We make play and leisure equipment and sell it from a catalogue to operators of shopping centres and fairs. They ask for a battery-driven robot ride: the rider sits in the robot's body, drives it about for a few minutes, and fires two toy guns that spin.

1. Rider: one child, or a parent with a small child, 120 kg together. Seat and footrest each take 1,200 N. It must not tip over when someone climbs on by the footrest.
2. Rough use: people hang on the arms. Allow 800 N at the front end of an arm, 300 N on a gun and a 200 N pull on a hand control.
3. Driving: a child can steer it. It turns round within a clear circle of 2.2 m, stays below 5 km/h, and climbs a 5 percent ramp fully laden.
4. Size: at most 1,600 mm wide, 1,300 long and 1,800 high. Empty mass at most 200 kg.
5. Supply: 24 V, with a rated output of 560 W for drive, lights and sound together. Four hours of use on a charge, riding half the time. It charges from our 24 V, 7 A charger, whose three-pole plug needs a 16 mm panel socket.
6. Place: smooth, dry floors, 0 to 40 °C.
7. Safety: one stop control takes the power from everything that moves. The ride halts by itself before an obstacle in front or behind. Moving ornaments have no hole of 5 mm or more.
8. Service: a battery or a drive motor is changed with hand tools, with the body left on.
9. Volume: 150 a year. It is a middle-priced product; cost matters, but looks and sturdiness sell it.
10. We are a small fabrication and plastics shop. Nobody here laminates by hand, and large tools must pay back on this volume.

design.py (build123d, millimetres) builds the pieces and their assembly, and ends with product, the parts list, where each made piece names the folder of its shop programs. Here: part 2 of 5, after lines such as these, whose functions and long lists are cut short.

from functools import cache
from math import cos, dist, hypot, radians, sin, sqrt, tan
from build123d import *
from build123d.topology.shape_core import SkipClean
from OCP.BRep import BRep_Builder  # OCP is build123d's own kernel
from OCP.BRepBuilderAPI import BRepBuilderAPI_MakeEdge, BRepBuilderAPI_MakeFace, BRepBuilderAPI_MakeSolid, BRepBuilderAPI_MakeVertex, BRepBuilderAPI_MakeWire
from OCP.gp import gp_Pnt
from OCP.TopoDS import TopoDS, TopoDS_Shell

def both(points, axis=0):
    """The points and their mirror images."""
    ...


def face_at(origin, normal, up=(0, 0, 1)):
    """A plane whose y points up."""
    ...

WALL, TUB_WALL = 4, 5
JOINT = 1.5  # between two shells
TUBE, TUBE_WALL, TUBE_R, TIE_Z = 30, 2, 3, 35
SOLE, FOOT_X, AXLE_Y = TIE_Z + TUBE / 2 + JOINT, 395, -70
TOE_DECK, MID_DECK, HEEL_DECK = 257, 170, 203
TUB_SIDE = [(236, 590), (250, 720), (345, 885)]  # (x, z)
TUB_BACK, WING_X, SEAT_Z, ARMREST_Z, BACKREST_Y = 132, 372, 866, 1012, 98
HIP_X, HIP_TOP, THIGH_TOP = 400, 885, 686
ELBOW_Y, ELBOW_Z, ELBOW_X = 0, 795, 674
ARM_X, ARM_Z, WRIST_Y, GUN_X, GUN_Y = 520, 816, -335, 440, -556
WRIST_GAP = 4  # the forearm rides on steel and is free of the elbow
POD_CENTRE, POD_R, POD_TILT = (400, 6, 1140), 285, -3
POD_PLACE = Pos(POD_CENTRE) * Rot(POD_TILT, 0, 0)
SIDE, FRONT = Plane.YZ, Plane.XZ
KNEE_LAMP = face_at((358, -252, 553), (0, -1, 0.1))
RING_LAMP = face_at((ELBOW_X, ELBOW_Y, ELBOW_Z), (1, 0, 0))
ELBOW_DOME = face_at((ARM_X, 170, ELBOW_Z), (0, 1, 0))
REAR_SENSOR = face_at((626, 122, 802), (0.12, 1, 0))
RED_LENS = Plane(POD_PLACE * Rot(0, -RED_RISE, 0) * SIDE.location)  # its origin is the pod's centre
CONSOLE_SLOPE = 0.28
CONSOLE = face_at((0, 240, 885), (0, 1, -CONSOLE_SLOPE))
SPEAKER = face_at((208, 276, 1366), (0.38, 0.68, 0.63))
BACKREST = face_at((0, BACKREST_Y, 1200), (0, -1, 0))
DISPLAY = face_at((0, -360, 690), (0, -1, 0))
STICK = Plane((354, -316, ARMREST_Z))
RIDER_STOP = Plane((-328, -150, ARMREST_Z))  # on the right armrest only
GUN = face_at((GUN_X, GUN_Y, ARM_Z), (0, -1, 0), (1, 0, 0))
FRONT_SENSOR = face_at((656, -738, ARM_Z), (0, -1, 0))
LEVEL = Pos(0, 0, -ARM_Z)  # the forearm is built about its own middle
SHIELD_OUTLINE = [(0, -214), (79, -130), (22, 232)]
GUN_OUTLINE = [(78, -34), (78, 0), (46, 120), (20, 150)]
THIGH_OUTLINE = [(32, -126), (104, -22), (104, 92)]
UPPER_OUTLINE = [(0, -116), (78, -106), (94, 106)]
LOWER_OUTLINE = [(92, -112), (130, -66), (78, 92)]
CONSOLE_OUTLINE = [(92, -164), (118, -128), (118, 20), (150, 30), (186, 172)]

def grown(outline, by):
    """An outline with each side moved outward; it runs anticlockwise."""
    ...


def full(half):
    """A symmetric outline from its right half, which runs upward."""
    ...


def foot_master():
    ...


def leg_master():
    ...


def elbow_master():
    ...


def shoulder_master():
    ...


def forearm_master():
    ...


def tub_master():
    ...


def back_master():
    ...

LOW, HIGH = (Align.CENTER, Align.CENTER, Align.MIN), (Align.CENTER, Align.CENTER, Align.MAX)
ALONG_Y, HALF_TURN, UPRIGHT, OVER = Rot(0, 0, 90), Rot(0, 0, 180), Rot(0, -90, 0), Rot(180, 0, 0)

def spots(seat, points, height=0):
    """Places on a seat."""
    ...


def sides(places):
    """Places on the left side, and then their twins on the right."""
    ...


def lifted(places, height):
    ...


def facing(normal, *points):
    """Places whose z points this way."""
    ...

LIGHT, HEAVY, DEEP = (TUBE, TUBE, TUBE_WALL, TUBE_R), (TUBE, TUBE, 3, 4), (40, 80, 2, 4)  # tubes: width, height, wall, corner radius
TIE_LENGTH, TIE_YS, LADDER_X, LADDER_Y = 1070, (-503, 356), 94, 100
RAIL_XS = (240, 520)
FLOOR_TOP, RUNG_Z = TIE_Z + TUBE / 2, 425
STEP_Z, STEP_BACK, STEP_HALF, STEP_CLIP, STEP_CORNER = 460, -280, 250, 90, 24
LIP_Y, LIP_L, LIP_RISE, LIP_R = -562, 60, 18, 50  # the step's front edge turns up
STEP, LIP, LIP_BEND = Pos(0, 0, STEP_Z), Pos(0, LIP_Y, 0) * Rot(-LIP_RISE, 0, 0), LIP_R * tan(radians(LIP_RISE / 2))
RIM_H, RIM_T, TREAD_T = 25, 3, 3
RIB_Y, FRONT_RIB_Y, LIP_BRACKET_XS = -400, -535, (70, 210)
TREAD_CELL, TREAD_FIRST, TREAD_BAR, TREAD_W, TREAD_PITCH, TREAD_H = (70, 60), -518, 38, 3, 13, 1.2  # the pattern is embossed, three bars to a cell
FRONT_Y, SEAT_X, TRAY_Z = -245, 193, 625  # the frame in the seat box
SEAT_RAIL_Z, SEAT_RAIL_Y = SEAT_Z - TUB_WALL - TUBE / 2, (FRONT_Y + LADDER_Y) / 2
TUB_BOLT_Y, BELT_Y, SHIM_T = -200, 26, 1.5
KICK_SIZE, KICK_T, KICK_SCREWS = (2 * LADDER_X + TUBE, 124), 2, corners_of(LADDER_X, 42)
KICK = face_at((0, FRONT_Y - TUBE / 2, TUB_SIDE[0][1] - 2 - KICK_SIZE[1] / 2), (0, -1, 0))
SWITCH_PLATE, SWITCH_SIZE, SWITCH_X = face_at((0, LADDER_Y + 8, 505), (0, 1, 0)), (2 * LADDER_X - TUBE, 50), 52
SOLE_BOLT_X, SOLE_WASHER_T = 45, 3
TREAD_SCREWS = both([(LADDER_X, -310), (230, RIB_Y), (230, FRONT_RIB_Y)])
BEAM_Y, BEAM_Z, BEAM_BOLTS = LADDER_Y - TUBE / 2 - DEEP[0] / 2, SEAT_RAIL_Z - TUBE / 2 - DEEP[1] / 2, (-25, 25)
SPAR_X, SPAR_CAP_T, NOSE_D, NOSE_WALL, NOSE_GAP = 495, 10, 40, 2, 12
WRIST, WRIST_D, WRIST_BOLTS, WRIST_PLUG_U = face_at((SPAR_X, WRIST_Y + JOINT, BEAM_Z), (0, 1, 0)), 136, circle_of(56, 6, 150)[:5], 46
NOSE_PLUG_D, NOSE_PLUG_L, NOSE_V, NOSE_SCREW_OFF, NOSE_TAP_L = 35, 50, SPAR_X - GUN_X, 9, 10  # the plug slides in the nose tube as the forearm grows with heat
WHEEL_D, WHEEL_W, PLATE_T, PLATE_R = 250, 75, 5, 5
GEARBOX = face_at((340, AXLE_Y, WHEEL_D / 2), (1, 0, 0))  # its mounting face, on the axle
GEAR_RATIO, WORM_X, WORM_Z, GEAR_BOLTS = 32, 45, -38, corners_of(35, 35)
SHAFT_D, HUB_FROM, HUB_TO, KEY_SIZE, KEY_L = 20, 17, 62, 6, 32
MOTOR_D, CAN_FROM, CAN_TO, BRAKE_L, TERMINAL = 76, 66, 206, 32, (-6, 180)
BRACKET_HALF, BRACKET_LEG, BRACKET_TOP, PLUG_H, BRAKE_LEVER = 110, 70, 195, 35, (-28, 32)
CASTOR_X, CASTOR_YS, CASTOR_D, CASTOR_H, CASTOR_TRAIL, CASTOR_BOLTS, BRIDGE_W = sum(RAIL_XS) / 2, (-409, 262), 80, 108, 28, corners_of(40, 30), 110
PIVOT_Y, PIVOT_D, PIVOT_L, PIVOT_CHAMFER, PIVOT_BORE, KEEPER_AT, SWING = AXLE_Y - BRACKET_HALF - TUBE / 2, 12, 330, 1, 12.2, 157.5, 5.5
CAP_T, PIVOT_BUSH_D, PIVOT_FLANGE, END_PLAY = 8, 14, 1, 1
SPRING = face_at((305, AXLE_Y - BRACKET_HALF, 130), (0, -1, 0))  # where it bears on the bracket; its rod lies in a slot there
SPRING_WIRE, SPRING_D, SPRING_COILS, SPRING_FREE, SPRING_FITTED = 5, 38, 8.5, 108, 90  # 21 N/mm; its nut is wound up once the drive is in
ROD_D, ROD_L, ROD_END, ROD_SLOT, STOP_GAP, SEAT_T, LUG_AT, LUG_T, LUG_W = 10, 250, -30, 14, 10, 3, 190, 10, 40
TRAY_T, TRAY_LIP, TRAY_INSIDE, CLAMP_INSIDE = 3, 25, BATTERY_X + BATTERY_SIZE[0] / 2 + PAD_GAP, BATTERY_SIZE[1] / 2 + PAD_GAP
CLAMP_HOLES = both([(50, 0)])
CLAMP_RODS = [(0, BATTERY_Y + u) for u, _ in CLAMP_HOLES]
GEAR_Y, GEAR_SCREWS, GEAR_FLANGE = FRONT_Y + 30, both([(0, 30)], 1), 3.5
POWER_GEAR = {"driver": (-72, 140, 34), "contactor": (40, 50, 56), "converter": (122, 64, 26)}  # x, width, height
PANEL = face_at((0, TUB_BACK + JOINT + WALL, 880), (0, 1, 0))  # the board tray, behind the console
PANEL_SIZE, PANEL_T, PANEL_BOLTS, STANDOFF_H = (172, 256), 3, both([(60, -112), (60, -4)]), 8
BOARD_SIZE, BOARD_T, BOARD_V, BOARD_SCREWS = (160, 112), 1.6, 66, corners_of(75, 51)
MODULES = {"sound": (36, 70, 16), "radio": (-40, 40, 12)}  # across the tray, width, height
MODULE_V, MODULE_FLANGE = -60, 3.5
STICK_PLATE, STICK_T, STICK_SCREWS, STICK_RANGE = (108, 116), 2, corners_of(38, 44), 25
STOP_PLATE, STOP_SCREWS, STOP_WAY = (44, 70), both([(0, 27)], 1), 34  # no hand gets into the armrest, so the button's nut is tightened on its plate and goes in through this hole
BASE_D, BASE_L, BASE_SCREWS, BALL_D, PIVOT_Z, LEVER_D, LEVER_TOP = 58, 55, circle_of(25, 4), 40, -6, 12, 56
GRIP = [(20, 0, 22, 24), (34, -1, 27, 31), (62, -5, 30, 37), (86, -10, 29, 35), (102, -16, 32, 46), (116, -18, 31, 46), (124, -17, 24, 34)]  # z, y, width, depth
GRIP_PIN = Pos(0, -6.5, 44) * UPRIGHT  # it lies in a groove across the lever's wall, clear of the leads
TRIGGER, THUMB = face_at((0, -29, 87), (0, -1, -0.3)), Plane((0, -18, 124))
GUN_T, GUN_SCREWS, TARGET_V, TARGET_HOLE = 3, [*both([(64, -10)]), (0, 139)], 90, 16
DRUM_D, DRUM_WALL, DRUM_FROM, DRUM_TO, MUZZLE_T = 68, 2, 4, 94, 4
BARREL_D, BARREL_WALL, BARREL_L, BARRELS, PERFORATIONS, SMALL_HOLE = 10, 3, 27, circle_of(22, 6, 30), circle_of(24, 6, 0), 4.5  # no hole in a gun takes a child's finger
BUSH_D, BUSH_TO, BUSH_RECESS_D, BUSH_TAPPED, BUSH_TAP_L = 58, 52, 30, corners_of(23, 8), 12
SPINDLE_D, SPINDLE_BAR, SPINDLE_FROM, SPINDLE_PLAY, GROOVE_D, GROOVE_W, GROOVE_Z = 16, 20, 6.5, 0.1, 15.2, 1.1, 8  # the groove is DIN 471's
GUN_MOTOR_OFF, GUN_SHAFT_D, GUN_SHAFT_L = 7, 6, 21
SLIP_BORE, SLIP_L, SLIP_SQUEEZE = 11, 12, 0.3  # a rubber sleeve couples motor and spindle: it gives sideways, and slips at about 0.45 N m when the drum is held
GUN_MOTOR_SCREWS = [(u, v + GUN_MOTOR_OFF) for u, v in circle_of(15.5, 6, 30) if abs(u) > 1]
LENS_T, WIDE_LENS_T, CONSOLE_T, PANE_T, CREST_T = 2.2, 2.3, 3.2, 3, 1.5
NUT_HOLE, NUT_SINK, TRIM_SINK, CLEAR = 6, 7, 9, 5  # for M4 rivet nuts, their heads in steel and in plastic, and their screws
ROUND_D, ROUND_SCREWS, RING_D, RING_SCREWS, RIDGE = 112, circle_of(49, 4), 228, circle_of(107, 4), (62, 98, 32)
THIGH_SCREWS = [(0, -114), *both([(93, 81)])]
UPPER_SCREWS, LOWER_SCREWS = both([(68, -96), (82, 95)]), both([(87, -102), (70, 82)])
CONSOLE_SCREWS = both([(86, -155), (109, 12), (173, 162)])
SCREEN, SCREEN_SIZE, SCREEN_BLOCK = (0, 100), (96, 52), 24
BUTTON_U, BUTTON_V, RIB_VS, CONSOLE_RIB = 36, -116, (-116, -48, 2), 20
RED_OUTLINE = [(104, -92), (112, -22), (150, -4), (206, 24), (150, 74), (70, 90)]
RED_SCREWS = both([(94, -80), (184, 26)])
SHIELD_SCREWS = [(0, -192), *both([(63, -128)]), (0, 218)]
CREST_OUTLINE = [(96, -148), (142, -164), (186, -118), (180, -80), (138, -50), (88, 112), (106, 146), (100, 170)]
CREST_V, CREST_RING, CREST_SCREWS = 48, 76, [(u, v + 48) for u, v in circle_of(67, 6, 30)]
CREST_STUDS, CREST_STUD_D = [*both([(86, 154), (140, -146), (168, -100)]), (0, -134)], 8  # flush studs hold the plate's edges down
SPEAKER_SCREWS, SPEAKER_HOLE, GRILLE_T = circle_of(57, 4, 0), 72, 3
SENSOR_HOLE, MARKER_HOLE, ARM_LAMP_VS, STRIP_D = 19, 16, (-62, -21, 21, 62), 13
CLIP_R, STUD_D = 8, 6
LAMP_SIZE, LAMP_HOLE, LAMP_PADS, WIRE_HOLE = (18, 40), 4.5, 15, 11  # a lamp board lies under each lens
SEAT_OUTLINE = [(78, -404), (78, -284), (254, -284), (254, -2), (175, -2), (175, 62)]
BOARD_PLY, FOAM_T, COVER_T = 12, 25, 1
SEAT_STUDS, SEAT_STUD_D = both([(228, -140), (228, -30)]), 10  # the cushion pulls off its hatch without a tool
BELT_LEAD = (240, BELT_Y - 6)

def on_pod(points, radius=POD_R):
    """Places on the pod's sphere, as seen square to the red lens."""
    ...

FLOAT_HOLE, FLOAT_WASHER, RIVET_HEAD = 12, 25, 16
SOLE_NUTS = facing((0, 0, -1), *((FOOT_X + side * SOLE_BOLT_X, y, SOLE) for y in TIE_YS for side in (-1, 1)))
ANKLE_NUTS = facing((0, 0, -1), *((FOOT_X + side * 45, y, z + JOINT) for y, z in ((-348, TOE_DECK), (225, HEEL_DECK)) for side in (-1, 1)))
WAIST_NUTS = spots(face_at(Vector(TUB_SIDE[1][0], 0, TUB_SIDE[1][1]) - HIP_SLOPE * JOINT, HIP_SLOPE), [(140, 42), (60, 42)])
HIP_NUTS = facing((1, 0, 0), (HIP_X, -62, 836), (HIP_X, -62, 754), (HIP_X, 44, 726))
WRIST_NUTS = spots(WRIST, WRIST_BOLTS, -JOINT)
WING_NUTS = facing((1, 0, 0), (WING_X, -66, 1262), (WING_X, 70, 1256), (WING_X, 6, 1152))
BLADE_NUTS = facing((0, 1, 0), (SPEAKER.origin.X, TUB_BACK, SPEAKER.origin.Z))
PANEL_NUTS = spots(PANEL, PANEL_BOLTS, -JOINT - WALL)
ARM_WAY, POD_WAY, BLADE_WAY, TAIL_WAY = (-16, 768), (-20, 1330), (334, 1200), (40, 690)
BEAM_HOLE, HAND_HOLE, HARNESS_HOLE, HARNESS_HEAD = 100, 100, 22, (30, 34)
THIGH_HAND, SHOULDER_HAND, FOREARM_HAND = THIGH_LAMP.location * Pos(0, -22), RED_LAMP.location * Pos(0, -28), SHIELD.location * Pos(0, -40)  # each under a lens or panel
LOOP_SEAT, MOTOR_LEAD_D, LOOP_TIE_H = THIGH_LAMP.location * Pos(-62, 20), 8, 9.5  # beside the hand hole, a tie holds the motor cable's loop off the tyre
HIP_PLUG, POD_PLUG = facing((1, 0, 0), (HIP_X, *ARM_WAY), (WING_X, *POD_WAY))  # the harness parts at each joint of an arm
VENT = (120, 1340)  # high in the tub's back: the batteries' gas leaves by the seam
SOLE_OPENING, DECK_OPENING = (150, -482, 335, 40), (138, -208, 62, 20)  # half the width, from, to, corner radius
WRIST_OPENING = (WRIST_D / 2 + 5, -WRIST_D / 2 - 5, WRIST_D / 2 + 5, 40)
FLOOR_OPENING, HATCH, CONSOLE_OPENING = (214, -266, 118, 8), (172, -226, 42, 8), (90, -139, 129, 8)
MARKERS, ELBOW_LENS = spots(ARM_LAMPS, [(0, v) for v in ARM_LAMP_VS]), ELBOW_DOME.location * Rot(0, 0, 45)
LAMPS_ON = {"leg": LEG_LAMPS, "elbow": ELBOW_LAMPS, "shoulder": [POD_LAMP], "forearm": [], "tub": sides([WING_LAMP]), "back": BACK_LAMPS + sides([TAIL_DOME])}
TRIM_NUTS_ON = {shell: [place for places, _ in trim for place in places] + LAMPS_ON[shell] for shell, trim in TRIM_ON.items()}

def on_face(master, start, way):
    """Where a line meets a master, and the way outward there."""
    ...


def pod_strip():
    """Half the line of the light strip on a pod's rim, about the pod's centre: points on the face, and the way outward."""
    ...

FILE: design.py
@cache
def arch_strip():
    line = [on_face(back_master(), (x, 0, z), (0, 1, 0)) for x, z in ((216, 1470), (184, 1485), (130, 1497), (45, 1504))]
    return [(point + out, out) for point, out in line]


def strip_path(line, axis):
    """The strip's middle line, and the places on it: z outward, x along the strip."""
    half, outs = [tuple(point + out * CLIP_R) for point, out in line], [tuple(out) for _, out in line]
    points, outs = [[*some, *both(some, axis)[:len(some) - 1:-1]] for some in (half, outs)]
    path = Edge.make_spline([Vector(point) for point in points])
    alongs = [path.tangent_at(Vector(point)) for point in points]
    return path, [Plane(point, along, along.cross(Vector(out)).cross(along)).location * Pos(0, 0, -CLIP_R) for point, along, out in zip(points, alongs, outs)]


@cache
def strip_clips():
    """The clips on a pod and on the arch, and the holes for the strips' leads."""
    pod, arch = [POD_PLACE * place for place in strip_path(pod_strip(), 1)[1]], strip_path(arch_strip(), 0)[1]
    return pod[1:18:4] + pod[18::4], arch[1:4:2] + arch[4::2], pod[-1] * Pos(-8, 0), arch[0] * Pos(8, 0)


# ---------------------------------------------------------------- shells
def holes(places, d, depth=WALL + 3, sink=0):
    """Holes drilled into a face: (place, diameter, depth, countersink)."""
    return [(place, d, depth, sink) for place in places]


def bolt_holes(nuts, d=6.6):
    """In the shell that lies on these nuts."""
    return holes([nut * Pos(0, 0, JOINT) * OVER for nut in nuts], d, TUB_WALL + 3)


def access_holes(nuts, reach, depth, d=20):
    """Under a lens or panel, in line with these nuts, for the key."""
    return holes(lifted(nuts, reach), d, depth)


def trim_holes(shell):
    """For the small rivet nuts, and for the plug behind each lamp board."""
    return holes(TRIM_NUTS_ON[shell], NUT_HOLE, TUB_WALL + 3, TRIM_SINK) + holes([lamp * Pos(0, LAMP_PADS) for lamp in LAMPS_ON[shell]], WIRE_HOLE)


def beam_way(x, way, depth):
    return holes(facing((way, 0, 0), (x, BEAM_Y, BEAM_Z)), BEAM_HOLE, depth)


def arm_way(x, way, depth):
    return holes(facing((way, 0, 0), (x, *ARM_WAY)), 44, depth)


def back_ways(y, way):
    return holes(sides(facing((0, way, 0), (TAIL_WAY[0], y, TAIL_WAY[1]))), 44, 8) + holes(sides(facing((0, way, 0), (BLADE_WAY[0], y, BLADE_WAY[1]))), 20, 8)


def moved(drilled, by):
    return [(by * place, *sizes) for place, *sizes in drilled]


def foot_holes():
    return moved(holes(SOLE_NUTS, 9) + bolt_holes(ANKLE_NUTS), Pos(-FOOT_X, 0, 0))


def leg_holes():
    return (holes(ANKLE_NUTS + WAIST_NUTS + HIP_NUTS, 9) + beam_way(HIP_X, 1, 140) + arm_way(260, -1, 42) + holes([HIP_PLUG], HARNESS_HOLE) + holes([THIGH_HAND], HAND_HOLE) + trim_holes("leg")
            + holes([KNEE_LAMP.location], MARKER_HOLE) + holes([LOOP_SEAT], STUD_D))


def elbow_holes():
    return (bolt_holes(HIP_NUTS, FLOAT_HOLE) + access_holes(HIP_NUTS, ELBOW_X - HIP_X, WALL + 3, FLOAT_WASHER + 3) + beam_way(HIP_X + JOINT, -1, WALL + 3) + bolt_holes([HIP_PLUG], HARNESS_HEAD[0] + 10)
            + holes(spots(ELBOW_DOME, [(ARM_X - SPAR_X, BEAM_Z + up - ELBOW_Z) for up in BEAM_BOLTS]), 26)
            + holes([RING_LAMP.location], HAND_HOLE) + trim_holes("elbow") + holes([REAR_SENSOR.location], SENSOR_HOLE))


def shoulder_holes():
    return (bolt_holes(WING_NUTS) + access_holes(WING_NUTS[:2], POD_CENTRE[0] + POD_R - WING_X, 60) + holes([SHOULDER_HAND], HAND_HOLE, 10) + bolt_holes([POD_PLUG], HARNESS_HEAD[0] + 6) + trim_holes("shoulder")
            + holes([*strip_clips()[0], strip_clips()[2]], STUD_D, 9))


def forearm_holes():
    under_panel = [hole for v, d in ((0, BUSH_D), (NOSE_V, NOSE_PLUG_D + 0.5), (TARGET_V, TARGET_HOLE + 4)) for hole in holes(spots(GUN, [(0, v)]), d)]
    under_plate = [hole for at, d in (((0, ARM_Z - BEAM_Z), NOSE_D + 6), ((-WRIST_PLUG_U, 0), HARNESS_HOLE + 4)) for hole in holes(spots(WRIST, [at], -JOINT), d)]
    return moved(holes(WRIST_NUTS, 9) + under_plate + under_panel + holes([FOREARM_HAND], HAND_HOLE) + trim_holes("forearm") + holes([FRONT_SENSOR.location], SENSOR_HOLE, 12) + holes(MARKERS, MARKER_HOLE), LEVEL)


def tub_holes():
    deck = lambda d, *points: holes(facing((0, 0, 1), *((x, y, SEAT_Z) for x, y in points)), d, 8)
    rear = lambda d, *points: holes(facing((0, 1, 0), *((x, TUB_BACK, z) for x, z in points)), d, 8)
    left = bolt_holes(WAIST_NUTS, FLOAT_HOLE) + beam_way(330, 1, 78) + arm_way(330, 1, 72) + holes(WING_NUTS + BLADE_NUTS, 9, 8) + holes([POD_PLUG], HARNESS_HOLE, 8) + holes([STICK.location], BASE_D + 2, 8)
    left += rear(30, VENT) + rear(28, *((LADDER_X, BEAM_Z + up) for up in BEAM_BOLTS)) + deck(SLEEVE_D + 2, (SEAT_X, BELT_Y), (SEAT_X, TUB_BOLT_Y))
    return ([(place, *sizes) for one, *sizes in left for place in sides([one])] + holes(PANEL_NUTS, 9, 8) + back_ways(TUB_BACK, 1) + trim_holes("tub") + holes([DISPLAY.location], 16, 8)
            + deck(SEAT_STUD_D, *SEAT_STUDS) + deck(8, BELT_LEAD) + holes(spots(BACKREST, CREST_STUDS), STUD_D, 8) + holes([RIDER_STOP.location], STOP_WAY, 8))


def back_holes():
    return (bolt_holes(PANEL_NUTS + sides(BLADE_NUTS)) + back_ways(TUB_BACK + JOINT, -1) + trim_holes("back") + holes(sides([SPEAKER]), SPEAKER_HOLE)
            + holes([screw * OVER for screw in spots(PANEL, PANEL_TAPPED, -WALL)], 6) + holes([*strip_clips()[1], strip_clips()[3]], STUD_D, 9))


# Openings that are routed: (plane, sizes, depth, slope of the face along the plane's y). The plane's z points at the cutter.
FOOT_OPENINGS = [(Plane.XY.offset(MID_DECK + 3), DECK_OPENING, 12, 0), (Plane((0, 0, SOLE), (-1, 0, 0), (0, 0, -1)), SOLE_OPENING, 10, 0)]
LEG_OPENINGS = [(Plane((FOOT_X, 0, MID_DECK), (-1, 0, 0), (0, 0, -1)), DECK_OPENING, 14, 0)]
ELBOW_OPENINGS = [(face_at((SPAR_X, WRIST_Y + WRIST_GAP, BEAM_Z), (0, -1, 0)), WRIST_OPENING, 10, 0)]
TUB_OPENINGS = [(Plane.XY.offset(SEAT_Z), HATCH, 8, 0), (Plane((0, 0, TUB_SIDE[0][1]), (-1, 0, 0), (0, 0, -1)), FLOOR_OPENING, 20, 0)]
BACK_OPENINGS = [(face_at(CONSOLE.origin, (0, 1, 0)), CONSOLE_OPENING, 8, CONSOLE_SLOPE)]


def trimmed(master, wall, drilled, routed=()):
    """A moulding with its holes and openings."""
    plain = lambda d, depth: Pos(0, 0, 3) * Cylinder(d / 2, depth + 3, align=HIGH)
    sunk = cache(lambda d, depth, sink: turned((0, -depth), (d / 2, -depth), (d / 2, (d - sink) / 2), (sink / 2 + 1, 1), (0, 1)))
    cutters = [place * (sunk(d, depth, sink) if sink else plain(d, depth)) for place, d, depth, sink in drilled]
    for plane, (half, start, end, corner), depth, slope in routed:
        with BuildPart() as opening:
            with BuildSketch(plane.offset(2 + slope * end)):
                with Locations((0, (start + end) / 2)):
                    RectangleRounded(2 * half, end - start, corner)
            extrude(amount=-depth - 2 - slope * (end - start))
        cutters.append(opening.part)
    with SkipClean():
        return master.hollow(wall).cut(*cutters)


def make_foot():
    return trimmed(foot_master(), WALL, foot_holes(), FOOT_OPENINGS)


@cache
def make_left_leg():
    return trimmed(leg_master(), WALL, leg_holes(), LEG_OPENINGS)


@cache
def make_left_elbow():
    return trimmed(elbow_master(), WALL, elbow_holes(), ELBOW_OPENINGS)


@cache
def make_left_shoulder():
    return trimmed(shoulder_master(), WALL, shoulder_holes())


@cache
def make_left_forearm():
    return trimmed(forearm_master(), WALL, forearm_holes())


def make_right_leg():
    return make_left_leg().mirror(SIDE)


def make_right_elbow():
    return make_left_elbow().mirror(SIDE)


def make_right_shoulder():
    return make_left_shoulder().mirror(SIDE)


def make_right_forearm():
    return make_left_forearm().mirror(SIDE)


def make_seat_tub():
    return trimmed(tub_master(), TUB_WALL, tub_holes(), TUB_OPENINGS)


def make_back_shell():
    return trimmed(back_master(), WALL, back_holes(), BACK_OPENINGS)


# ---------------------------------------------------------------- chassis: S355 tube and S235 plate, MIG welded
# A tube: its section, its length, and its holes (along it from the middle, the axis, diameter, through both walls or the upper one, and the height if off the middle).
SLEEVE_D, SLEEVE_WALL, SLEEVE_BORE, WELD_ROOT = 16, 2.5, 16.25, 0.5  # welded into a chamfer and dressed flush wherever a bolt or pin crosses a tube
STEP_ARM_Y, STEP_POST_L = (FRONT_RIB_Y + AXLE_Y) / 2, TRAY_Z - TUBE - STEP_Z
RIB_L, REAR_UPRIGHT_L = STEP_HALF - RIM_T - LADDER_X - TUBE / 2, SEAT_RAIL_Z - TUBE / 2 - FLOOR_TOP
SPAR_FROM, SPAR_TO = BEAM_Y - DEEP[0] / 2 - SPAR_CAP_T, WRIST.origin.Y + PLATE_T
NOSE_L = WRIST.origin.Y - GUN_Y - NOSE_GAP
FLOOR_TIE = LIGHT, TIE_LENGTH, [(x, "Z", SLEEVE_BORE, True) for x, in both([(FOOT_X - SOLE_BOLT_X,), (FOOT_X + SOLE_BOLT_X,)])]
FOOT_RAIL = HEAVY, TIE_YS[1] - TIE_YS[0] - TUBE, [(PIVOT_Y - sum(TIE_YS) / 2, "Y", SLEEVE_BORE, True)]
CRADLE_TUBE = LIGHT, RAIL_XS[1] - RAIL_XS[0] - TUBE - 2 * (CAP_T + PIVOT_FLANGE + END_PLAY), []
MIDDLE_TIE = HEAVY, 2 * RAIL_XS[0] - TUBE, []
REAR_UPRIGHT = HEAVY, REAR_UPRIGHT_L, [(BEAM_Z + up - FLOOR_TOP - REAR_UPRIGHT_L / 2, "Y", SLEEVE_BORE, True) for up in BEAM_BOLTS]
FRONT_UPRIGHT = HEAVY, TRAY_Z - TUBE - FLOOR_TOP, []
RUNG = LIGHT, LADDER_Y - AXLE_Y - TUBE, []
BEARER = LIGHT, LADDER_Y - FRONT_Y - TUBE, []
FRONT_BEARER = LIGHT, 2 * SEAT_X + TUBE, [(x, "Z", 6, False) for x, _, _ in POWER_GEAR.values()]  # room for the tips of screws
SEAT_POST = LIGHT, SEAT_RAIL_Z - TUBE / 2 - TRAY_Z, []
SEAT_RAIL = LIGHT, LADDER_Y - FRONT_Y + TUBE, [(y - SEAT_RAIL_Y, "Z", SLEEVE_BORE, True) for y in (BELT_Y, TUB_BOLT_Y)]
SEAT_CROSS = LIGHT, 2 * SEAT_X - TUBE, []
STEP_POST = HEAVY, STEP_POST_L, [(KICK.origin.Z + v - STEP_Z - STEP_POST_L / 2, "Z", NUT_HOLE, False) for u, v in KICK_SCREWS if u > 0]
STEP_ARM = HEAVY, AXLE_Y - FRONT_RIB_Y - TUBE, [(y - STEP_ARM_Y, "Z", NUT_HOLE, False) for x, y in TREAD_SCREWS if x == LADDER_X]
STEP_RIB = LIGHT, RIB_L, [(x - STEP_HALF + RIM_T + RIB_L / 2, "Z", NUT_HOLE, False) for x, y in TREAD_SCREWS if x > 0 and y == RIB_Y]
STEP_CROSS = LIGHT, 2 * LADDER_X - TUBE, []
FRONT_RIB = HEAVY, 2 * (STEP_HALF - RIM_T), [(x, "Z", NUT_HOLE, False) for x, y in TREAD_SCREWS if y == FRONT_RIB_Y]
ARM_BEAM = DEEP, 2 * SPAR_X + 50, [(side * x, "Y", SLEEVE_BORE, True, up) for side in (-1, 1) for x in (LADDER_X, SPAR_X) for up in BEAM_BOLTS]
ARM_SPAR = DEEP, SPAR_FROM - SPAR_TO, []


def tube_holes(section, drilled):
    """For each hole: its places on the near wall and, if it goes through, the far one; its diameter, and that of its chamfer."""
    mouth = lambda along, axis, turn, up=0: Pos(along, 0, up) * Rot(90 * (axis == "Y") + turn, 0, 0) * Pos(0, 0, section[axis == "Z"] / 2)
    return [([mouth(along, axis, turn, *up) for turn in (0, 180)[:1 + through]], d, d + 2 * (section[2] - WELD_ROOT) if through else NUT_SINK) for along, axis, d, through, *up in drilled]


def tube(section, length, drilled):
    width, height, wall, corner = section
    with BuildPart() as part:
        with BuildSketch(Plane.YZ):
            RectangleRounded(width, height, corner)
            RectangleRounded(width - 2 * wall, height - 2 * wall, corner - wall, mode=Mode.SUBTRACT)
        extrude(amount=length / 2, both=True)
        for mouths, d, sink in tube_holes(section, drilled):
            with Locations(*mouths):
                CounterSinkHole(d / 2, sink / 2, TUBE / 2, 90)
    return part.part


def make_floor_tie():
    return tube(*FLOOR_TIE)


def make_foot_rail():
    return tube(*FOOT_RAIL)


def make_cradle_tube():
    return tube(*CRADLE_TUBE)


def make_middle_tie():
    return tube(*MIDDLE_TIE)


def make_rear_upright():
    return tube(*REAR_UPRIGHT)


def make_front_upright():
    return tube(*FRONT_UPRIGHT)


def make_rung():
    return tube(*RUNG)


def make_bearer():
    return tube(*BEARER)


def make_front_bearer():
    return tube(*FRONT_BEARER)


def make_seat_post():
    return tube(*SEAT_POST)


def make_seat_rail():
    return tube(*SEAT_RAIL)


def make_seat_cross():
    return tube(*SEAT_CROSS)


def make_step_post():
    return tube(*STEP_POST)


def make_step_arm():
    return tube(*STEP_ARM)


def make_step_rib():
    return tube(*STEP_RIB)


def make_step_cross():
    return tube(*STEP_CROSS)


def make_front_rib():
    return tube(*FRONT_RIB)


def make_arm_beam():
    return tube(*ARM_BEAM)


def make_arm_spar():
    return tube(*ARM_SPAR)


def make_nose_tube():
    with BuildPart() as nose:
        Cylinder(NOSE_D / 2, NOSE_L, align=LOW)
        Hole(NOSE_D / 2 - NOSE_WALL)
    return nose.part


def make_nose_plug():
    with BuildPart() as nose:
        Cylinder(NOSE_PLUG_D / 2, NOSE_PLUG_L, align=HIGH)
        with Locations((0, NOSE_SCREW_OFF)):
            Hole(1.5, NOSE_TAP_L)  # M3
            Hole(1.25, NOSE_TAP_L + 2)
    return nose.part


def sleeve(length, proud=0, bore=SLEEVE_D - 2 * SLEEVE_WALL):
    with BuildPart() as part:
        with Locations((0, 0, proud)):
            Cylinder(SLEEVE_D / 2, length + proud, align=HIGH)
        Hole(bore / 2)
    return part.part


def make_large_sleeve():
    return sleeve(TUBE)


def make_tall_sleeve():  # it stands up through the tub, so that the bolts of belt and tub clamp steel
    return sleeve(TUBE, TUB_WALL)


def make_beam_sleeve():
    return sleeve(DEEP[0])


def make_pivot_sleeve():
    return sleeve(TUBE, bore=PIVOT_BORE)


KEEPERS = [Pos(0, 0, side * KEEPER_AT) * Rot(-90, 0, 0) for side in (-1, 1)]


def make_pivot_pin():
    with BuildPart() as pin:
        Cylinder(PIVOT_D / 2, PIVOT_L)
        chamfer(pin.edges().filter_by(GeomType.CIRCLE), PIVOT_CHAMFER)
        with Locations(*KEEPERS):
            Hole(PIN_D / 2)
    return pin.part


def make_drive_spring():
    with BuildPart() as spring:
        Cylinder(SPRING_D / 2, SPRING_FITTED, align=LOW)
        Hole(SPRING_D / 2 - SPRING_WIRE)
    return spring.part


def rectangle(width, height):
    return full([(width / 2, -height / 2), (width / 2, height / 2)])


def rounded_outline(outline, corner):
    """A sketch from a circle's radius, or from corners."""
    with BuildSketch() as sketch:
        if isinstance(outline, list):
            Polygon(*outline, align=None)
            fillet(sketch.vertices(), corner)
        else:
            Circle(outline)
    return sketch.sketch


def plate(outline, corner, thickness, *drilled):
    """A flat piece; drilled: (diameter, points)."""
    shape = rounded_outline(outline, corner)
    with BuildPart() as part:
        with BuildSketch():
            add(shape)
            for d, points in drilled:
                with Locations(*points):
                    Circle(d / 2, mode=Mode.SUBTRACT)
        extrude(amount=thickness)
    return part.part


def channel(width, leg, length, thickness, radius):
    """A bent channel along y. Its web lies on z = 0 and its legs rise."""
    with BuildPart() as part:
        with BuildSketch(Plane.XZ):
            with Locations((0, leg)):
                RectangleRounded(width, 2 * leg, radius + thickness)
                RectangleRounded(width - 2 * thickness, 2 * leg - 2 * thickness, radius, mode=Mode.SUBTRACT)
            Rectangle(width, 2 * leg, mode=Mode.INTERSECT)
        extrude(amount=length / 2, both=True)
    return part.part


# A channel: width, leg, length, thickness, inner radius.
BRACKET = 2 * BRACKET_HALF, BRACKET_LEG, BRACKET_TOP - TIE_Z + TUBE / 2, PLATE_T, PLATE_R
BRACKET_AXLE, SPIGOT_D = WHEEL_D / 2 - BRACKET_TOP + BRACKET[2] / 2, 50
BRIDGE = RAIL_XS[1] - RAIL_XS[0] - TUBE, CASTOR_H + PLATE_T - TIE_Z + TUBE / 2, BRIDGE_W, PLATE_T, PLATE_R
TRAY = 2 * (TRAY_INSIDE + TRAY_T), TRAY_LIP, LADDER_Y - FRONT_Y - 4, TRAY_T, 3
CLAMP = 2 * (CLAMP_INSIDE + TRAY_T), 20, 150, TRAY_T, 3
TRAY_Y = (LADDER_Y + FRONT_Y - TUBE) / 2
TRAY_TAPPED = [(x + u, GEAR_Y + v - TRAY_Y) for x, _, _ in POWER_GEAR.values() for u, v in GEAR_SCREWS]
BRIDGE_HOLES, CLAMP_TAPPED = [[(v, u) for u, v in points] for points in (CASTOR_BOLTS, GEAR_SCREWS)]
SLOT_UP, SLOT_FROM = GEARBOX.origin.X + PLATE_T - SPRING.origin.X, SPRING.origin.Z - BRACKET_TOP + BRACKET[2] / 2 - 3  # in both legs, so that one bracket serves both sides
LUG_H = 2 * (SPRING.origin.Z - CASTOR_H - PLATE_T)


def make_motor_bracket():
    blank = channel(*BRACKET)
    with BuildPart() as bracket:
        add(blank)
        with Locations((0, BRACKET_AXLE)):
            Hole(SPIGOT_D / 2 + 0.25)
            with Locations(*GEAR_BOLTS):
                Hole(4.5)
        with BuildSketch(Plane.YZ):
            SlotCenterPoint((BRACKET[2] / 2, SLOT_UP), (SLOT_FROM, SLOT_UP), ROD_SLOT)
        extrude(amount=BRACKET_HALF, both=True, mode=Mode.SUBTRACT)
    return bracket.part


def make_castor_bridge():
    blank = channel(*BRIDGE)
    with BuildPart() as bridge:
        add(blank)
        with Locations(*BRIDGE_HOLES):
            Hole(4.5)
    return bridge.part


def make_battery_tray():
    blank = channel(*TRAY)
    with BuildPart() as tray:
        add(blank)
        with Locations(*((x, y - TRAY_Y) for x, y in CLAMP_RODS)):
            Hole(3.3)
        with Locations(*TRAY_TAPPED):
            Hole(1.5)  # M3
    return tray.part


def make_battery_clamp():
    blank = channel(*CLAMP)
    with BuildPart() as clamp:
        add(blank)
        with Locations(*CLAMP_HOLES):
            Hole(3.3)
        with Locations(*CLAMP_TAPPED):
            Hole(1.5)  # M3
    return clamp.part


SPAR_TAPPED = [(0, up) for up in BEAM_BOLTS]


def make_spar_cap():
    return plate(rectangle(*DEEP[:2]), DEEP[3], SPAR_CAP_T, (10, SPAR_TAPPED))  # M10


def make_wrist_plate():
    return plate(WRIST_D / 2, 0, PLATE_T, (6.6, WRIST_BOLTS), (HARNESS_HOLE, both([(WRIST_PLUG_U, 0)])))


def make_tube_cap():
    return plate(rectangle(TUBE, TUBE), TUBE_R, CAP_T, (PIVOT_BUSH_D, [(0, 0)]))


def make_spring_lug():
    return plate(rectangle(LUG_W, LUG_H), 1, LUG_T, (ROD_D + 1, [(0, 0)]))


def make_switch_plate():
    return plate(rectangle(*SWITCH_SIZE), 1, TRAY_T, (22.3, [(-SWITCH_X, 0), (0, 0)]), (16.2, [(SWITCH_X, 0)]))


def make_kick_plate():
    return plate(rectangle(*KICK_SIZE), 3, KICK_T, (CLEAR, KICK_SCREWS))


MODULE_SCREWS = both([(0, 19)], 1)
PANEL_TAPPED = [(x + u, MODULE_V + v) for x, _, _ in MODULES.values() for u, v in MODULE_SCREWS]
STANDOFFS = [(u, v + BOARD_V) for u, v in BOARD_SCREWS]


def make_board_tray():
    return plate(rectangle(*PANEL_SIZE), 6, PANEL_T, (6.6, PANEL_BOLTS), (4.2, STANDOFFS), (3, PANEL_TAPPED))  # M3


def on_lip(x, along, down=0):
    """A point under the step's lip."""
    return tuple((LIP * Pos(x, -along, -down)).position)


# The middle line of the rim, and the radius at each of its corners.
RIM_X, RIM_BACK, RIM_R = STEP_HALF - RIM_T / 2, STEP_BACK - RIM_T / 2, STEP_CORNER - RIM_T / 2
RIM_HALF = [*((x, y, -RIM_H / 2) for x, y in ((LADDER_X + TUBE / 2, RIM_BACK), (STEP_HALF - STEP_CLIP - 2, RIM_BACK), (RIM_X, STEP_BACK - STEP_CLIP - 2), (RIM_X, LIP_Y - RIM_H / 2 * LIP_BEND / LIP_R))),
            on_lip(RIM_X, LIP_L - RIM_T / 2, RIM_H / 2)]
RIM_LINE, RIM_RADII = [*RIM_HALF, *((-x, y, z) for x, y, z in RIM_HALF[::-1])], [RIM_R, RIM_R, LIP_R + RIM_H / 2, RIM_R]
RIM_RADII += RIM_RADII[::-1]


def make_step_rim():
    with BuildPart() as rim:
        with BuildLine() as line:
            FilletPolyline(*RIM_LINE, radius=RIM_RADII)
        with BuildSketch(Plane(RIM_LINE[0], (0, 1, 0), (1, 0, 0))):
            Rectangle(RIM_T, RIM_H)
        sweep(path=line.wire())
    return rim.part


def make_lip_bracket():
    root, tip, depth = FRONT_RIB_Y - TUBE / 2, LIP_L - RIM_T, RIM_H - 2
    with BuildPart() as bracket:
        with BuildSketch():
            Polygon((root, -TUBE + HEAVY[3]), (root, 0), (LIP_Y, 0), on_lip(0, tip)[1:], on_lip(0, tip, depth)[1:], align=None)
        extrude(amount=PLATE_T)
    return bracket.part


def tread_bars():
    """The middle and the angle of each bar of the pattern: those on the flat, and those on the lip."""
    flat, lip = [], []
    for i in range(-3, 4):
        lip += [(i * TREAD_CELL[0] + k * TREAD_PITCH / sqrt(2), -(LIP_L + LIP_BEND) / 2, 45 if i % 2 else -45) for k in (-1, 1)]
        for k in (-1, 0, 1):
            for j in range(4):
                angle = -45 if (i + j) % 2 else 45
                u, v = i * TREAD_CELL[0] - k * TREAD_PITCH * sin(radians(angle)), TREAD_FIRST + j * TREAD_CELL[1] + k * TREAD_PITCH * cos(radians(angle))
                if abs(u) + v < STEP_HALF - STEP_CLIP + STEP_BACK - 46 and all(dist((u, v), screw) > 32 for screw in TREAD_SCREWS):
                    flat.append((u, v, angle))
    return flat, [bar for bar in lip if abs(bar[0]) < STEP_HALF - STEP_CORNER]


def make_tread_plate():
    with BuildPart() as bar_form:
        with BuildSketch():
            SlotOverall(TREAD_BAR + 2 * TREAD_H, TREAD_W + 2 * TREAD_H)
        extrude(amount=TREAD_H, taper=45)
    with BuildPart() as tread:
        with BuildSketch():
            Polygon(*full([(STEP_HALF, LIP_Y + LIP_BEND), (STEP_HALF, STEP_BACK - STEP_CLIP), (STEP_HALF - STEP_CLIP, STEP_BACK)]), align=None)
            with Locations(*TREAD_SCREWS):
                Circle(CLEAR / 2, mode=Mode.SUBTRACT)
        extrude(amount=TREAD_T)
        revolve(tread.faces().sort_by(Axis.Y)[0], Axis((0, LIP_Y + LIP_BEND, LIP_R), (-1, 0, 0)), LIP_RISE)
        with BuildSketch(Plane(LIP)) as lip:
            Polygon(*full([(STEP_HALF, -LIP_L), (STEP_HALF, -LIP_BEND)]), align=None)
            fillet(lip.vertices().group_by(Axis.Y)[0], STEP_CORNER)
        extrude(amount=TREAD_T)
    bars = lambda height: [face * Pos(x, y, height) * Rot(0, 0, angle) * bar_form.part for face, some in zip((Pos(), LIP), tread_bars()) for x, y, angle in some]
    with SkipClean():
        return tread.part.fuse(*bars(TREAD_T)).cut(*bars(0))


# ---------------------------------------------------------------- lenses and covers
DRAFT = 10


def boss(outline, corner, height, edge, wall):
    """A drafted boss of a forming tool, or the outside of a sheet that is drawn over it."""
    out = wall / cos(radians(DRAFT))
    shape = rounded_outline(grown(outline, out) if isinstance(outline, list) else outline + out, corner + out)
    with BuildPart() as part:
        extrude(shape, amount=height + wall, taper=DRAFT)
        fillet(part.faces().sort_by(Axis.Z)[-1].edges(), edge + wall)
    return [part.part]


def formed(relief, outline, corner, wall, *drilled):
    """A sheet with a flat flange. relief(wall) gives the bosses, grown by that wall."""
    flange, outside, inside = plate(outline, corner, wall, *drilled), relief(wall), relief(0)
    with BuildPart() as part:
        add([flange, *outside])
        add(inside, mode=Mode.SUBTRACT)
    return part.part


def puck_relief(wall):
    return boss(36, 0, 16, 5, wall)


def dome_relief(wall):
    return boss(41, 0, 38, 34, wall)


def ring_relief(wall):
    (inner, outer, height), out, lean = RIDGE, wall / cos(radians(DRAFT)), tan(radians(DRAFT)) * (RIDGE[2] + wall)
    with BuildPart() as ridge:
        with BuildSketch(Plane.XZ) as section:
            Polygon((inner - out, 0), (outer + out, 0), (outer + out - lean, height + wall), (inner - out + lean, height + wall), align=None)
            fillet(section.vertices().group_by(Axis.Y)[-1], 8 + wall)
        revolve(axis=Axis.Z)
    return [ridge.part]


def thigh_relief(wall):
    return boss(full([(24, -102), (88, -18), (80, 70)]), 26, 18, 12, wall)


def upper_relief(wall):
    return boss(full([(0, -100), (56, -80), (72, 88)]), 18, 20, 8, wall)


def lower_relief(wall):
    return boss(full([(72, -94), (110, -58), (60, 74)]), 18, 22, 10, wall)

def console_relief(wall):
    ribs = [Pos(0, v) * boss(rectangle(184, depth), 14, CONSOLE_RIB, 5, wall)[0] for v, depth in zip(RIB_VS, (58, 38, 32))]
    return boss(full([(136, 42), (164, 152)]), 16, SCREEN_BLOCK, 7, wall) + ribs


def make_puck_lens():
    return formed(puck_relief, ROUND_D / 2, 0, LENS_T, (CLEAR, ROUND_SCREWS))


def make_dome_lens():
    return formed(dome_relief, ROUND_D / 2, 0, LENS_T, (CLEAR, ROUND_SCREWS))


def make_ring_lens():
    return formed(ring_relief, RING_D / 2, 0, LENS_T, (CLEAR, RING_SCREWS))


def make_thigh_lens():
    return formed(thigh_relief, full(THIGH_OUTLINE), 12, WIDE_LENS_T, (CLEAR, THIGH_SCREWS))


def make_upper_lens():
    return formed(upper_relief, full(UPPER_OUTLINE), 10, WIDE_LENS_T, (CLEAR, UPPER_SCREWS))


def make_lower_lens():
    return formed(lower_relief, full(LOWER_OUTLINE), 10, WIDE_LENS_T, (CLEAR, LOWER_SCREWS))


def make_console():
    blank = formed(console_relief, full(CONSOLE_OUTLINE), 8, CONSOLE_T, (CLEAR, CONSOLE_SCREWS))
    with BuildPart() as console:
        add(blank)
        with Locations((BUTTON_U, BUTTON_V), (-BUTTON_U, BUTTON_V)):
            Hole(11.1)
        with BuildSketch():
            with Locations(SCREEN):
                RectangleRounded(*SCREEN_SIZE, 4)
        extrude(amount=2 * SCREEN_BLOCK, mode=Mode.SUBTRACT)
    return console.part


def ball(radius):
    with BuildPart() as part:
        with Locations(Rot(90, 0, 90)):
            Sphere(radius, rotation=(0, 0, 180))
    return part.part


def red_blank():
    """About the pod's centre. The eagle is left off."""
    outline, outside, inside = rounded_outline(full(RED_OUTLINE), 12), ball(POD_R + PANE_T), ball(POD_R)
    with BuildPart() as lens:
        with BuildSketch(Plane.XY.offset(POD_R - 100)):
            add(outline)
        extrude(amount=110, taper=0.6)
        add(outside, mode=Mode.INTERSECT)
        add(inside, mode=Mode.SUBTRACT)
    return lens.part


def make_red_lens():
    blank = red_blank()
    with BuildPart() as lens:
        add(blank)
        with Locations(*(RED_LENS.location.inverse() * place for place in on_pod(RED_SCREWS))):
            Cylinder(CLEAR / 2, 4 * PANE_T, mode=Mode.SUBTRACT)
    return lens.part


# ---------------------------------------------------------------- flat panels; their prints are left off
def make_shield_panel():
    return plate(full(SHIELD_OUTLINE), 10, PANE_T, (CLEAR, SHIELD_SCREWS))


def make_crest_plate():
    return plate(full(CREST_OUTLINE), 10, CREST_T, (CLEAR, CREST_SCREWS), (CREST_STUD_D, CREST_STUDS))


def make_crest_ring():
    with BuildPart() as ring:
        with BuildSketch():
            Circle(CREST_RING)
            Circle(46, mode=Mode.SUBTRACT)
            with PolarLocations(48, 12):
                RectangleRounded(18, 14, 2, mode=Mode.SUBTRACT)
            with Locations(*((u, v - CREST_V) for u, v in CREST_SCREWS)):
                Circle(CLEAR / 2, mode=Mode.SUBTRACT)
        extrude(amount=PANE_T)
    return ring.part


def make_lamp_board():
    return plate(rectangle(*LAMP_SIZE), 2, BOARD_T, (LAMP_HOLE, [(0, 0)]))


def make_control_board():
    return plate(rectangle(*BOARD_SIZE), 3, BOARD_T, (3.2, BOARD_SCREWS))


# ---------------------------------------------------------------- seat
SEAT_CORNER, COVER_R = 16, 12


def make_seat_board():
    return plate(full(SEAT_OUTLINE), SEAT_CORNER, BOARD_PLY, (7.7, SEAT_STUDS), (34, both([(SEAT_X, TUB_BOLT_Y)])))


def make_seat_foam():
    return plate(full(SEAT_OUTLINE), SEAT_CORNER, FOAM_T)


def seat_pad(wall):
    """The upholstered shape, grown by the cover."""
    with BuildSketch() as outline:
        Polygon(*full(SEAT_OUTLINE), align=None)
        fillet(outline.vertices(), SEAT_CORNER)
        offset(amount=wall)
    with BuildPart() as pad:
        extrude(outline.sketch, amount=BOARD_PLY + FOAM_T + wall)
        fillet(pad.faces().sort_by(Axis.Z)[-1].edges(), COVER_R + wall)
    return pad.part


def make_seat_cover():
    outside, inside = seat_pad(COVER_T), seat_pad(0)
    with BuildPart() as cover:
        add(outside)
        add(inside, mode=Mode.SUBTRACT)
    return cover.part


# ---------------------------------------------------------------- sticks
TRIGGER_BODY, THUMB_BODY, SWITCH_DEPTH, GRIP_WALL, SNAP_PLAY = (12, 20), 12, 14, 3, 0.3


def make_stick_plate():
    return plate(rectangle(*STICK_PLATE), 8, STICK_T, (BALL_D - 0.5, [(0, 0)]), (3.4, BASE_SCREWS), (CLEAR, STICK_SCREWS))


def make_stop_plate():
    return plate(rectangle(*STOP_PLATE), 8, STICK_T, (22.3, [(0, 0)]), (CLEAR, STOP_SCREWS))


def make_grip():
    with BuildPart() as grip:
        for z, y, width, depth in GRIP:
            with BuildSketch(Plane.XY.offset(z)):
                with Locations((0, y)):
                    RectangleRounded(width, depth, 0.42 * width)
        loft()
        with Locations((0, 0, LEVER_TOP)):
            Cylinder(LEVER_D / 2 + 0.1, LEVER_TOP, align=HIGH, mode=Mode.SUBTRACT)
        with Locations(GRIP_PIN):
            Cylinder(PIN_D / 2, 60, mode=Mode.SUBTRACT)
        with Locations(Pos(0, 0, LEVER_TOP - 2) * Rot(15, 0, 0)):
            Cylinder(4.5, 56, align=LOW, mode=Mode.SUBTRACT)  # way for the leads
        with Locations(TRIGGER):
            Box(TRIGGER_BODY[0] + 5, TRIGGER_BODY[1] + 7, 20, align=LOW, mode=Mode.SUBTRACT)
            Box(*TRIGGER_BODY, GRIP_WALL, align=HIGH, mode=Mode.SUBTRACT)
        with Locations(TRIGGER.offset(-GRIP_WALL)):
            Box(TRIGGER_BODY[0] + 2, TRIGGER_BODY[1], SWITCH_DEPTH + 5, align=HIGH, mode=Mode.SUBTRACT)
        with Locations(THUMB):
            Cylinder(THUMB_BODY / 2, GRIP_WALL, align=HIGH, mode=Mode.SUBTRACT)
        with Locations(THUMB.offset(-GRIP_WALL)):
            Cylinder(THUMB_BODY / 2 + 1.2, SWITCH_DEPTH + 5, align=HIGH, mode=Mode.SUBTRACT)
    return grip.part


# ---------------------------------------------------------------- guns; z runs forward from the motor's face
MUZZLE_D, MUZZLE_Z, MOTOR_BOSS, NOSE_SCREW = DRUM_D - 2 * DRUM_WALL - 0.2, DRUM_TO - MUZZLE_T, 12.3, (0, NOSE_V + NOSE_SCREW_OFF)
BUSH_RECESS_TO, SHOULDER_Z, SPINDLE_TO = GROOVE_Z + GROOVE_W + SPINDLE_PLAY, BUSH_TO + SPINDLE_PLAY, MUZZLE_Z + BARREL_L
JOURNAL, SHAFT_BORE_TO, MUZZLE_BORE_L, MOTOR_SINK = SPINDLE_D - SPINDLE_PLAY, GUN_SHAFT_L + 2, 16, 7.8
MOTOR_SCREW_L, MOTOR_SCREW_IN = 5, 2.5  # the gun's motor lets a screw in by 3 at most


def make_gun_panel():
    blank = plate(full(GUN_OUTLINE), 10, GUN_T, (MOTOR_BOSS, [(0, 0)]), (CLEAR, GUN_SCREWS), (SMALL_HOLE, BUSH_TAPPED), (TARGET_HOLE, [(0, TARGET_V)]))
    with BuildPart() as panel:
        add(blank)
        with Locations(*((u, v, GUN_T) for u, v in (*GUN_MOTOR_SCREWS, NOSE_SCREW))):
            CounterSinkHole(1.7, MOTOR_SINK / 2, counter_sink_angle=90)
    return panel.part


def make_gun_bush():  # the spindle's only bearing: it takes a child's weight on the gun
    with BuildPart() as bush:
        with Locations((0, 0, GUN_T)):
            Cylinder(BUSH_D / 2, BUSH_TO - GUN_T, align=LOW)
        Hole(SPINDLE_D / 2)
        Cylinder(BUSH_RECESS_D / 2, BUSH_RECESS_TO, align=LOW, mode=Mode.SUBTRACT)
        with Locations(*((u, v, GUN_T) for u, v in BUSH_TAPPED)):
            Cylinder(2, BUSH_TAP_L, align=LOW, mode=Mode.SUBTRACT)  # M4
            Cylinder(1.65, BUSH_TAP_L + 2, align=LOW, mode=Mode.SUBTRACT)
    return bush.part


def make_gun_spindle():  # its front end is the middle barrel
    r, tip, bore = JOURNAL / 2, BARREL_D / 2, BARREL_D / 2 - BARREL_WALL
    return turned((SLIP_BORE / 2, SPINDLE_FROM), (r - 0.3, SPINDLE_FROM), (r, SPINDLE_FROM + 0.3), (r, GROOVE_Z), (GROOVE_D / 2, GROOVE_Z), (GROOVE_D / 2, GROOVE_Z + GROOVE_W), (r, GROOVE_Z + GROOVE_W),
                  (r, SHOULDER_Z), (SPINDLE_BAR / 2, SHOULDER_Z), (SPINDLE_BAR / 2, MUZZLE_Z), (tip, MUZZLE_Z), (tip, SPINDLE_TO - 0.5), (tip - 0.5, SPINDLE_TO), (bore, SPINDLE_TO),
                  (bore, SPINDLE_TO - MUZZLE_BORE_L), (0, SPINDLE_TO - MUZZLE_BORE_L), (0, SHAFT_BORE_TO), (SLIP_BORE / 2, SHAFT_BORE_TO))


def make_gun_drum():
    with BuildPart() as drum:
        with BuildSketch(Plane.XY.offset(DRUM_FROM)):
            Circle(DRUM_D / 2)
            Circle(DRUM_D / 2 - DRUM_WALL, mode=Mode.SUBTRACT)
        extrude(amount=DRUM_TO - DRUM_FROM)
    return drum.part


def make_muzzle_disc():
    return plate(MUZZLE_D / 2, 0, MUZZLE_T, (BARREL_D + 0.2, [(0, 0), *BARRELS]), (SMALL_HOLE, PERFORATIONS))


def make_barrel():
    with BuildPart() as barrel:
        Cylinder(BARREL_D / 2, BARREL_L, align=LOW)
        Hole(BARREL_D / 2 - BARREL_WALL)
    return barrel.part


# ---------------------------------------------------------------- bought: fasteners
def turned(*profile):
    """A round piece from its half section, (radius, z)."""
    with BuildPart() as part:
        with BuildSketch(Plane.XZ):
            Polygon(*profile, align=None)
        revolve(axis=Axis.Z)
    return part.part


def ring_of(bore, outside, start, end):
    return turned((bore / 2, start), (outside / 2, start), (outside / 2, end), (bore / 2, end))


def screw(d, length, head_d, head_h, key=0):
    """A round head with a hexagon socket for this key, or a cross recess."""
    blank = turned((0, -length), (0.4 * d, -length), (d / 2, 0.1 * d - length), (d / 2, 0), (head_d / 2, 0), (head_d / 2, 0.35 * head_h), (0.4 * head_d, 0.75 * head_h), (0.25 * head_d, head_h), (0, head_h))
    with BuildPart() as part:
        add(blank)
        with BuildSketch(Plane.XY.offset(head_h)):
            if key:
                RegularPolygon(key / 2, 6, major_radius=False)
            else:
                Rectangle(0.5 * head_d, 0.2 * d)
                Rectangle(0.2 * d, 0.5 * head_d)
        extrude(amount=-0.6 * head_h, mode=Mode.SUBTRACT)
    return part.part


def hexagon(d, flats, height, flange=0, length=0):
    """A bolt, or without a length a nut."""
    with BuildPart() as part:
        with BuildSketch():
            RegularPolygon(flats / 2, 6, major_radius=False)
        extrude(amount=height)
        if flange:
            Cylinder(flange / 2, 0.18 * d, align=LOW)
        if length:
            Cylinder(d / 2, length, align=HIGH)
        else:
            Hole(d / 2)
    return part.part


# Rivet nuts: where the thread begins and ends once they are set. Those for the shells are made for plastics, with a wide head and a ribbed, slotted body that spreads behind the wall.
# What they fold behind the wall isn't drawn
RIVET_THREAD, TRIM_THREAD, STEP_THREAD = (-6, -13), (-5, -9.5), (-3.5, -8)


def make_rivet_nut():
    start, end = RIVET_THREAD
    return turned((3, end), (4.45, end), (4.45, 0), (RIVET_HEAD / 2, 0), (RIVET_HEAD / 2, JOINT), (3.3, JOINT), (3.3, start), (3, start))


def flush_nut(sink, start, end):
    return turned((2, end), (2.95, end), (2.95, (NUT_HOLE - sink) / 2), (sink / 2 - 0.05, 0), (2.25, 0), (2.25, start), (2, start))


def make_pivot_bush():
    bore, r = PIVOT_D / 2 + 0.03, PIVOT_BUSH_D / 2
    return turned((bore, -CAP_T), (r - 0.5, -CAP_T), (r, 0.8 - CAP_T), (r, 0), (10, 0), (10, PIVOT_FLANGE), (bore + 0.3, PIVOT_FLANGE), (bore, PIVOT_FLANGE - 0.3))


def make_tee_nut():  # its prongs aren't drawn
    return turned((3, -10.7), (3.85, -10.7), (3.85, 0), (9.5, 0), (9.5, 1.3), (3, 1.3))


CIRCLIP_T, CIRCLIP_B, CIRCLIP_LUG, CIRCLIP_WIDE, CIRCLIP_GAP, CIRCLIP_HOLE = 1, 2.2, 3.7, 3.4, 3.3, 1.7
PIN_D, PIN_L, PIN_WALL, PIN_CHAMFER, PIN_SLOT = 4, 24, 0.8, 0.75, 0.48


def make_circlip():
    inner, across, hanging = GROOVE_D / 2, (CIRCLIP_GAP + CIRCLIP_WIDE) / 2, (Align.CENTER, Align.MAX)
    with BuildPart() as ring:
        with BuildSketch() as flat:
            with Locations((0, 0.2 * CIRCLIP_B)):
                Circle(inner + 0.8 * CIRCLIP_B)
            with Locations(*both([(across, -0.6 * inner)])):
                Rectangle(CIRCLIP_WIDE, inner + CIRCLIP_LUG, align=hanging)
            Circle(inner + CIRCLIP_LUG, mode=Mode.INTERSECT)
            Circle(inner, mode=Mode.SUBTRACT)
            Rectangle(CIRCLIP_GAP, inner + 2 * CIRCLIP_LUG, align=hanging, mode=Mode.SUBTRACT)
            fillet(flat.vertices(), 0.15 * CIRCLIP_B)
            with Locations(*both([(across, -sqrt((inner + CIRCLIP_LUG - CIRCLIP_HOLE) ** 2 - across ** 2))])):
                Circle(CIRCLIP_HOLE / 2, mode=Mode.SUBTRACT)
        extrude(amount=CIRCLIP_T)
    return ring.part


def make_spring_pin():
    with BuildPart() as pin:
        Cylinder(PIN_D / 2, PIN_L, align=HIGH)
        chamfer(pin.edges().filter_by(GeomType.CIRCLE), PIN_CHAMFER, PIN_WALL / 2)
        Hole(PIN_D / 2 - PIN_WALL)
        with Locations((0, -PIN_D / 2)):
            Box(PIN_SLOT, PIN_D, PIN_L, align=HIGH, mode=Mode.SUBTRACT)
    return pin.part


def make_cable_tie():  # round an upright and the leads on its front
    band, inside = plate(rectangle(TUBE + 2.6, TUBE + 6.6), TUBE_R + 1.3, 4.8), plate(rectangle(TUBE, TUBE + 4), TUBE_R, 4.8)
    with BuildPart() as tie:
        add(band)
        with Locations((TUBE / 2 + 2.5, 0, 2.4)):
            Box(4, 8, 7.9)
        add(inside, mode=Mode.SUBTRACT)
    return tie.part


def make_loop_tie():  # closed round the motor's cable; it is opened through the hand hole before a drive is let down
    catch, band = barbs(STUD_D, WALL), ring_of(MOTOR_LEAD_D, MOTOR_LEAD_D + 2.6, -2.4, 2.4)
    with BuildPart() as tie:
        Box(10, 8, 5, align=LOW)
        Cylinder((STUD_D - SNAP_PLAY) / 2, WALL + 7, align=HIGH)
        add([catch, Pos(0, 0, LOOP_TIE_H) * Rot(90, 0, 0) * band])
    return tie.part


def tube_plug_for(section):  # its ribs are drawn as pressed in, as one face
    width, height, wall, corner = section
    head, ribs = plate(rectangle(width, height), corner, 2), plate(rectangle(*(side - 2 * wall + 0.06 for side in (width, height))), corner - wall, 12)
    with BuildPart() as plug:
        add([head, Pos(0, 0, -12) * ribs])
        Box(width - 10, height - 10, 12, align=HIGH, mode=Mode.SUBTRACT)
    return plug.part


def sunk_screw(length):  # M3
    return turned((0, -length), (1.5, -length), (1.5, -1.86), (3.36, 0), (0, 0))


def make_pin(d, length, align=LOW):
    with BuildPart() as pin:
        Cylinder(d / 2, length, align=align)
    return pin.part


# ---------------------------------------------------------------- bought: the wheelchair gearmotor, in its parts
# z runs out along the axle from the mounting face, y is up.
WORM = Pos(WORM_X, 0, WORM_Z) * Rot(-90, 0, 0)
OUTPUT_BEARINGS, ARMATURE_BEARINGS, JOURNAL_D = (-20, -68), (-46, CAN_TO - 10), 25


def make_gear_case():
    with BuildPart() as case:
        Cylinder(58, 2 * -WORM_Z, align=HIGH)
        Cylinder(SPIGOT_D / 2, PLATE_T - 1, align=LOW)
        with Locations(WORM * Pos(0, 0, -52)):
            Cylinder(22, CAN_FROM + 52, align=LOW)
        with Locations(WORM * Pos(0, 0, CAN_FROM)):
            Cylinder(MOTOR_D / 2, 8, align=HIGH)
        with Locations((0, 0, WORM_Z)):
            Cylinder(42, 36, mode=Mode.SUBTRACT)
            Cylinder(23.5, 60, mode=Mode.SUBTRACT)
        Cylinder(20, 20, mode=Mode.SUBTRACT)
        with Locations(WORM * Pos(0, 0, ARMATURE_BEARINGS[0])):
            Cylinder(13, 200, align=LOW, mode=Mode.SUBTRACT)
        with Locations(*GEAR_BOLTS):
            Cylinder(4, 15, align=HIGH, mode=Mode.SUBTRACT)  # M8
    return case.part


def make_output_shaft():
    """With its worm wheel, whose teeth are not drawn."""
    r, wheel = JOURNAL_D / 2, WORM_X - 8.5
    blank = turned((0, -67), (r, -67), (r, -56), (15, -56), (15, -46), (wheel, -46), (wheel, -30), (15, -30), (15, -20), (r, -20), (r, HUB_FROM), (SHAFT_D / 2 - 0.02, HUB_FROM),
                   (SHAFT_D / 2 - 0.02, HUB_TO - 1), (6, HUB_TO - 1), (6, HUB_TO + 19), (0, HUB_TO + 19))
    with BuildPart() as shaft:
        add(blank)
        with BuildSketch(Plane.XZ.offset(3.5 - SHAFT_D / 2)):
            with Locations((0, (HUB_FROM + HUB_TO) / 2)):
                SlotOverall(KEY_L, KEY_SIZE, rotation=90)
        extrude(amount=-KEY_SIZE, mode=Mode.SUBTRACT)
    return shaft.part


def make_wheel_key():
    with BuildPart() as key:
        with BuildSketch():
            SlotOverall(KEY_L, KEY_SIZE)
        extrude(amount=KEY_SIZE)
        chamfer(key.faces().sort_by(Axis.Z)[0].edges() + key.faces().sort_by(Axis.Z)[-1].edges(), 0.3)
    return key.part


def ball_bearing(bore, outside, width):
    a, b = bore / 2 + 0.03, outside / 2
    c, d = a + 0.25 * (b - a), b - 0.25 * (b - a)
    return turned((a, 0), (c, 0), (c, 0.6), (d, 0.6), (d, 0), (b, 0), (b, width), (d, width), (d, width - 0.6), (c, width - 0.6), (c, width), (a, width))
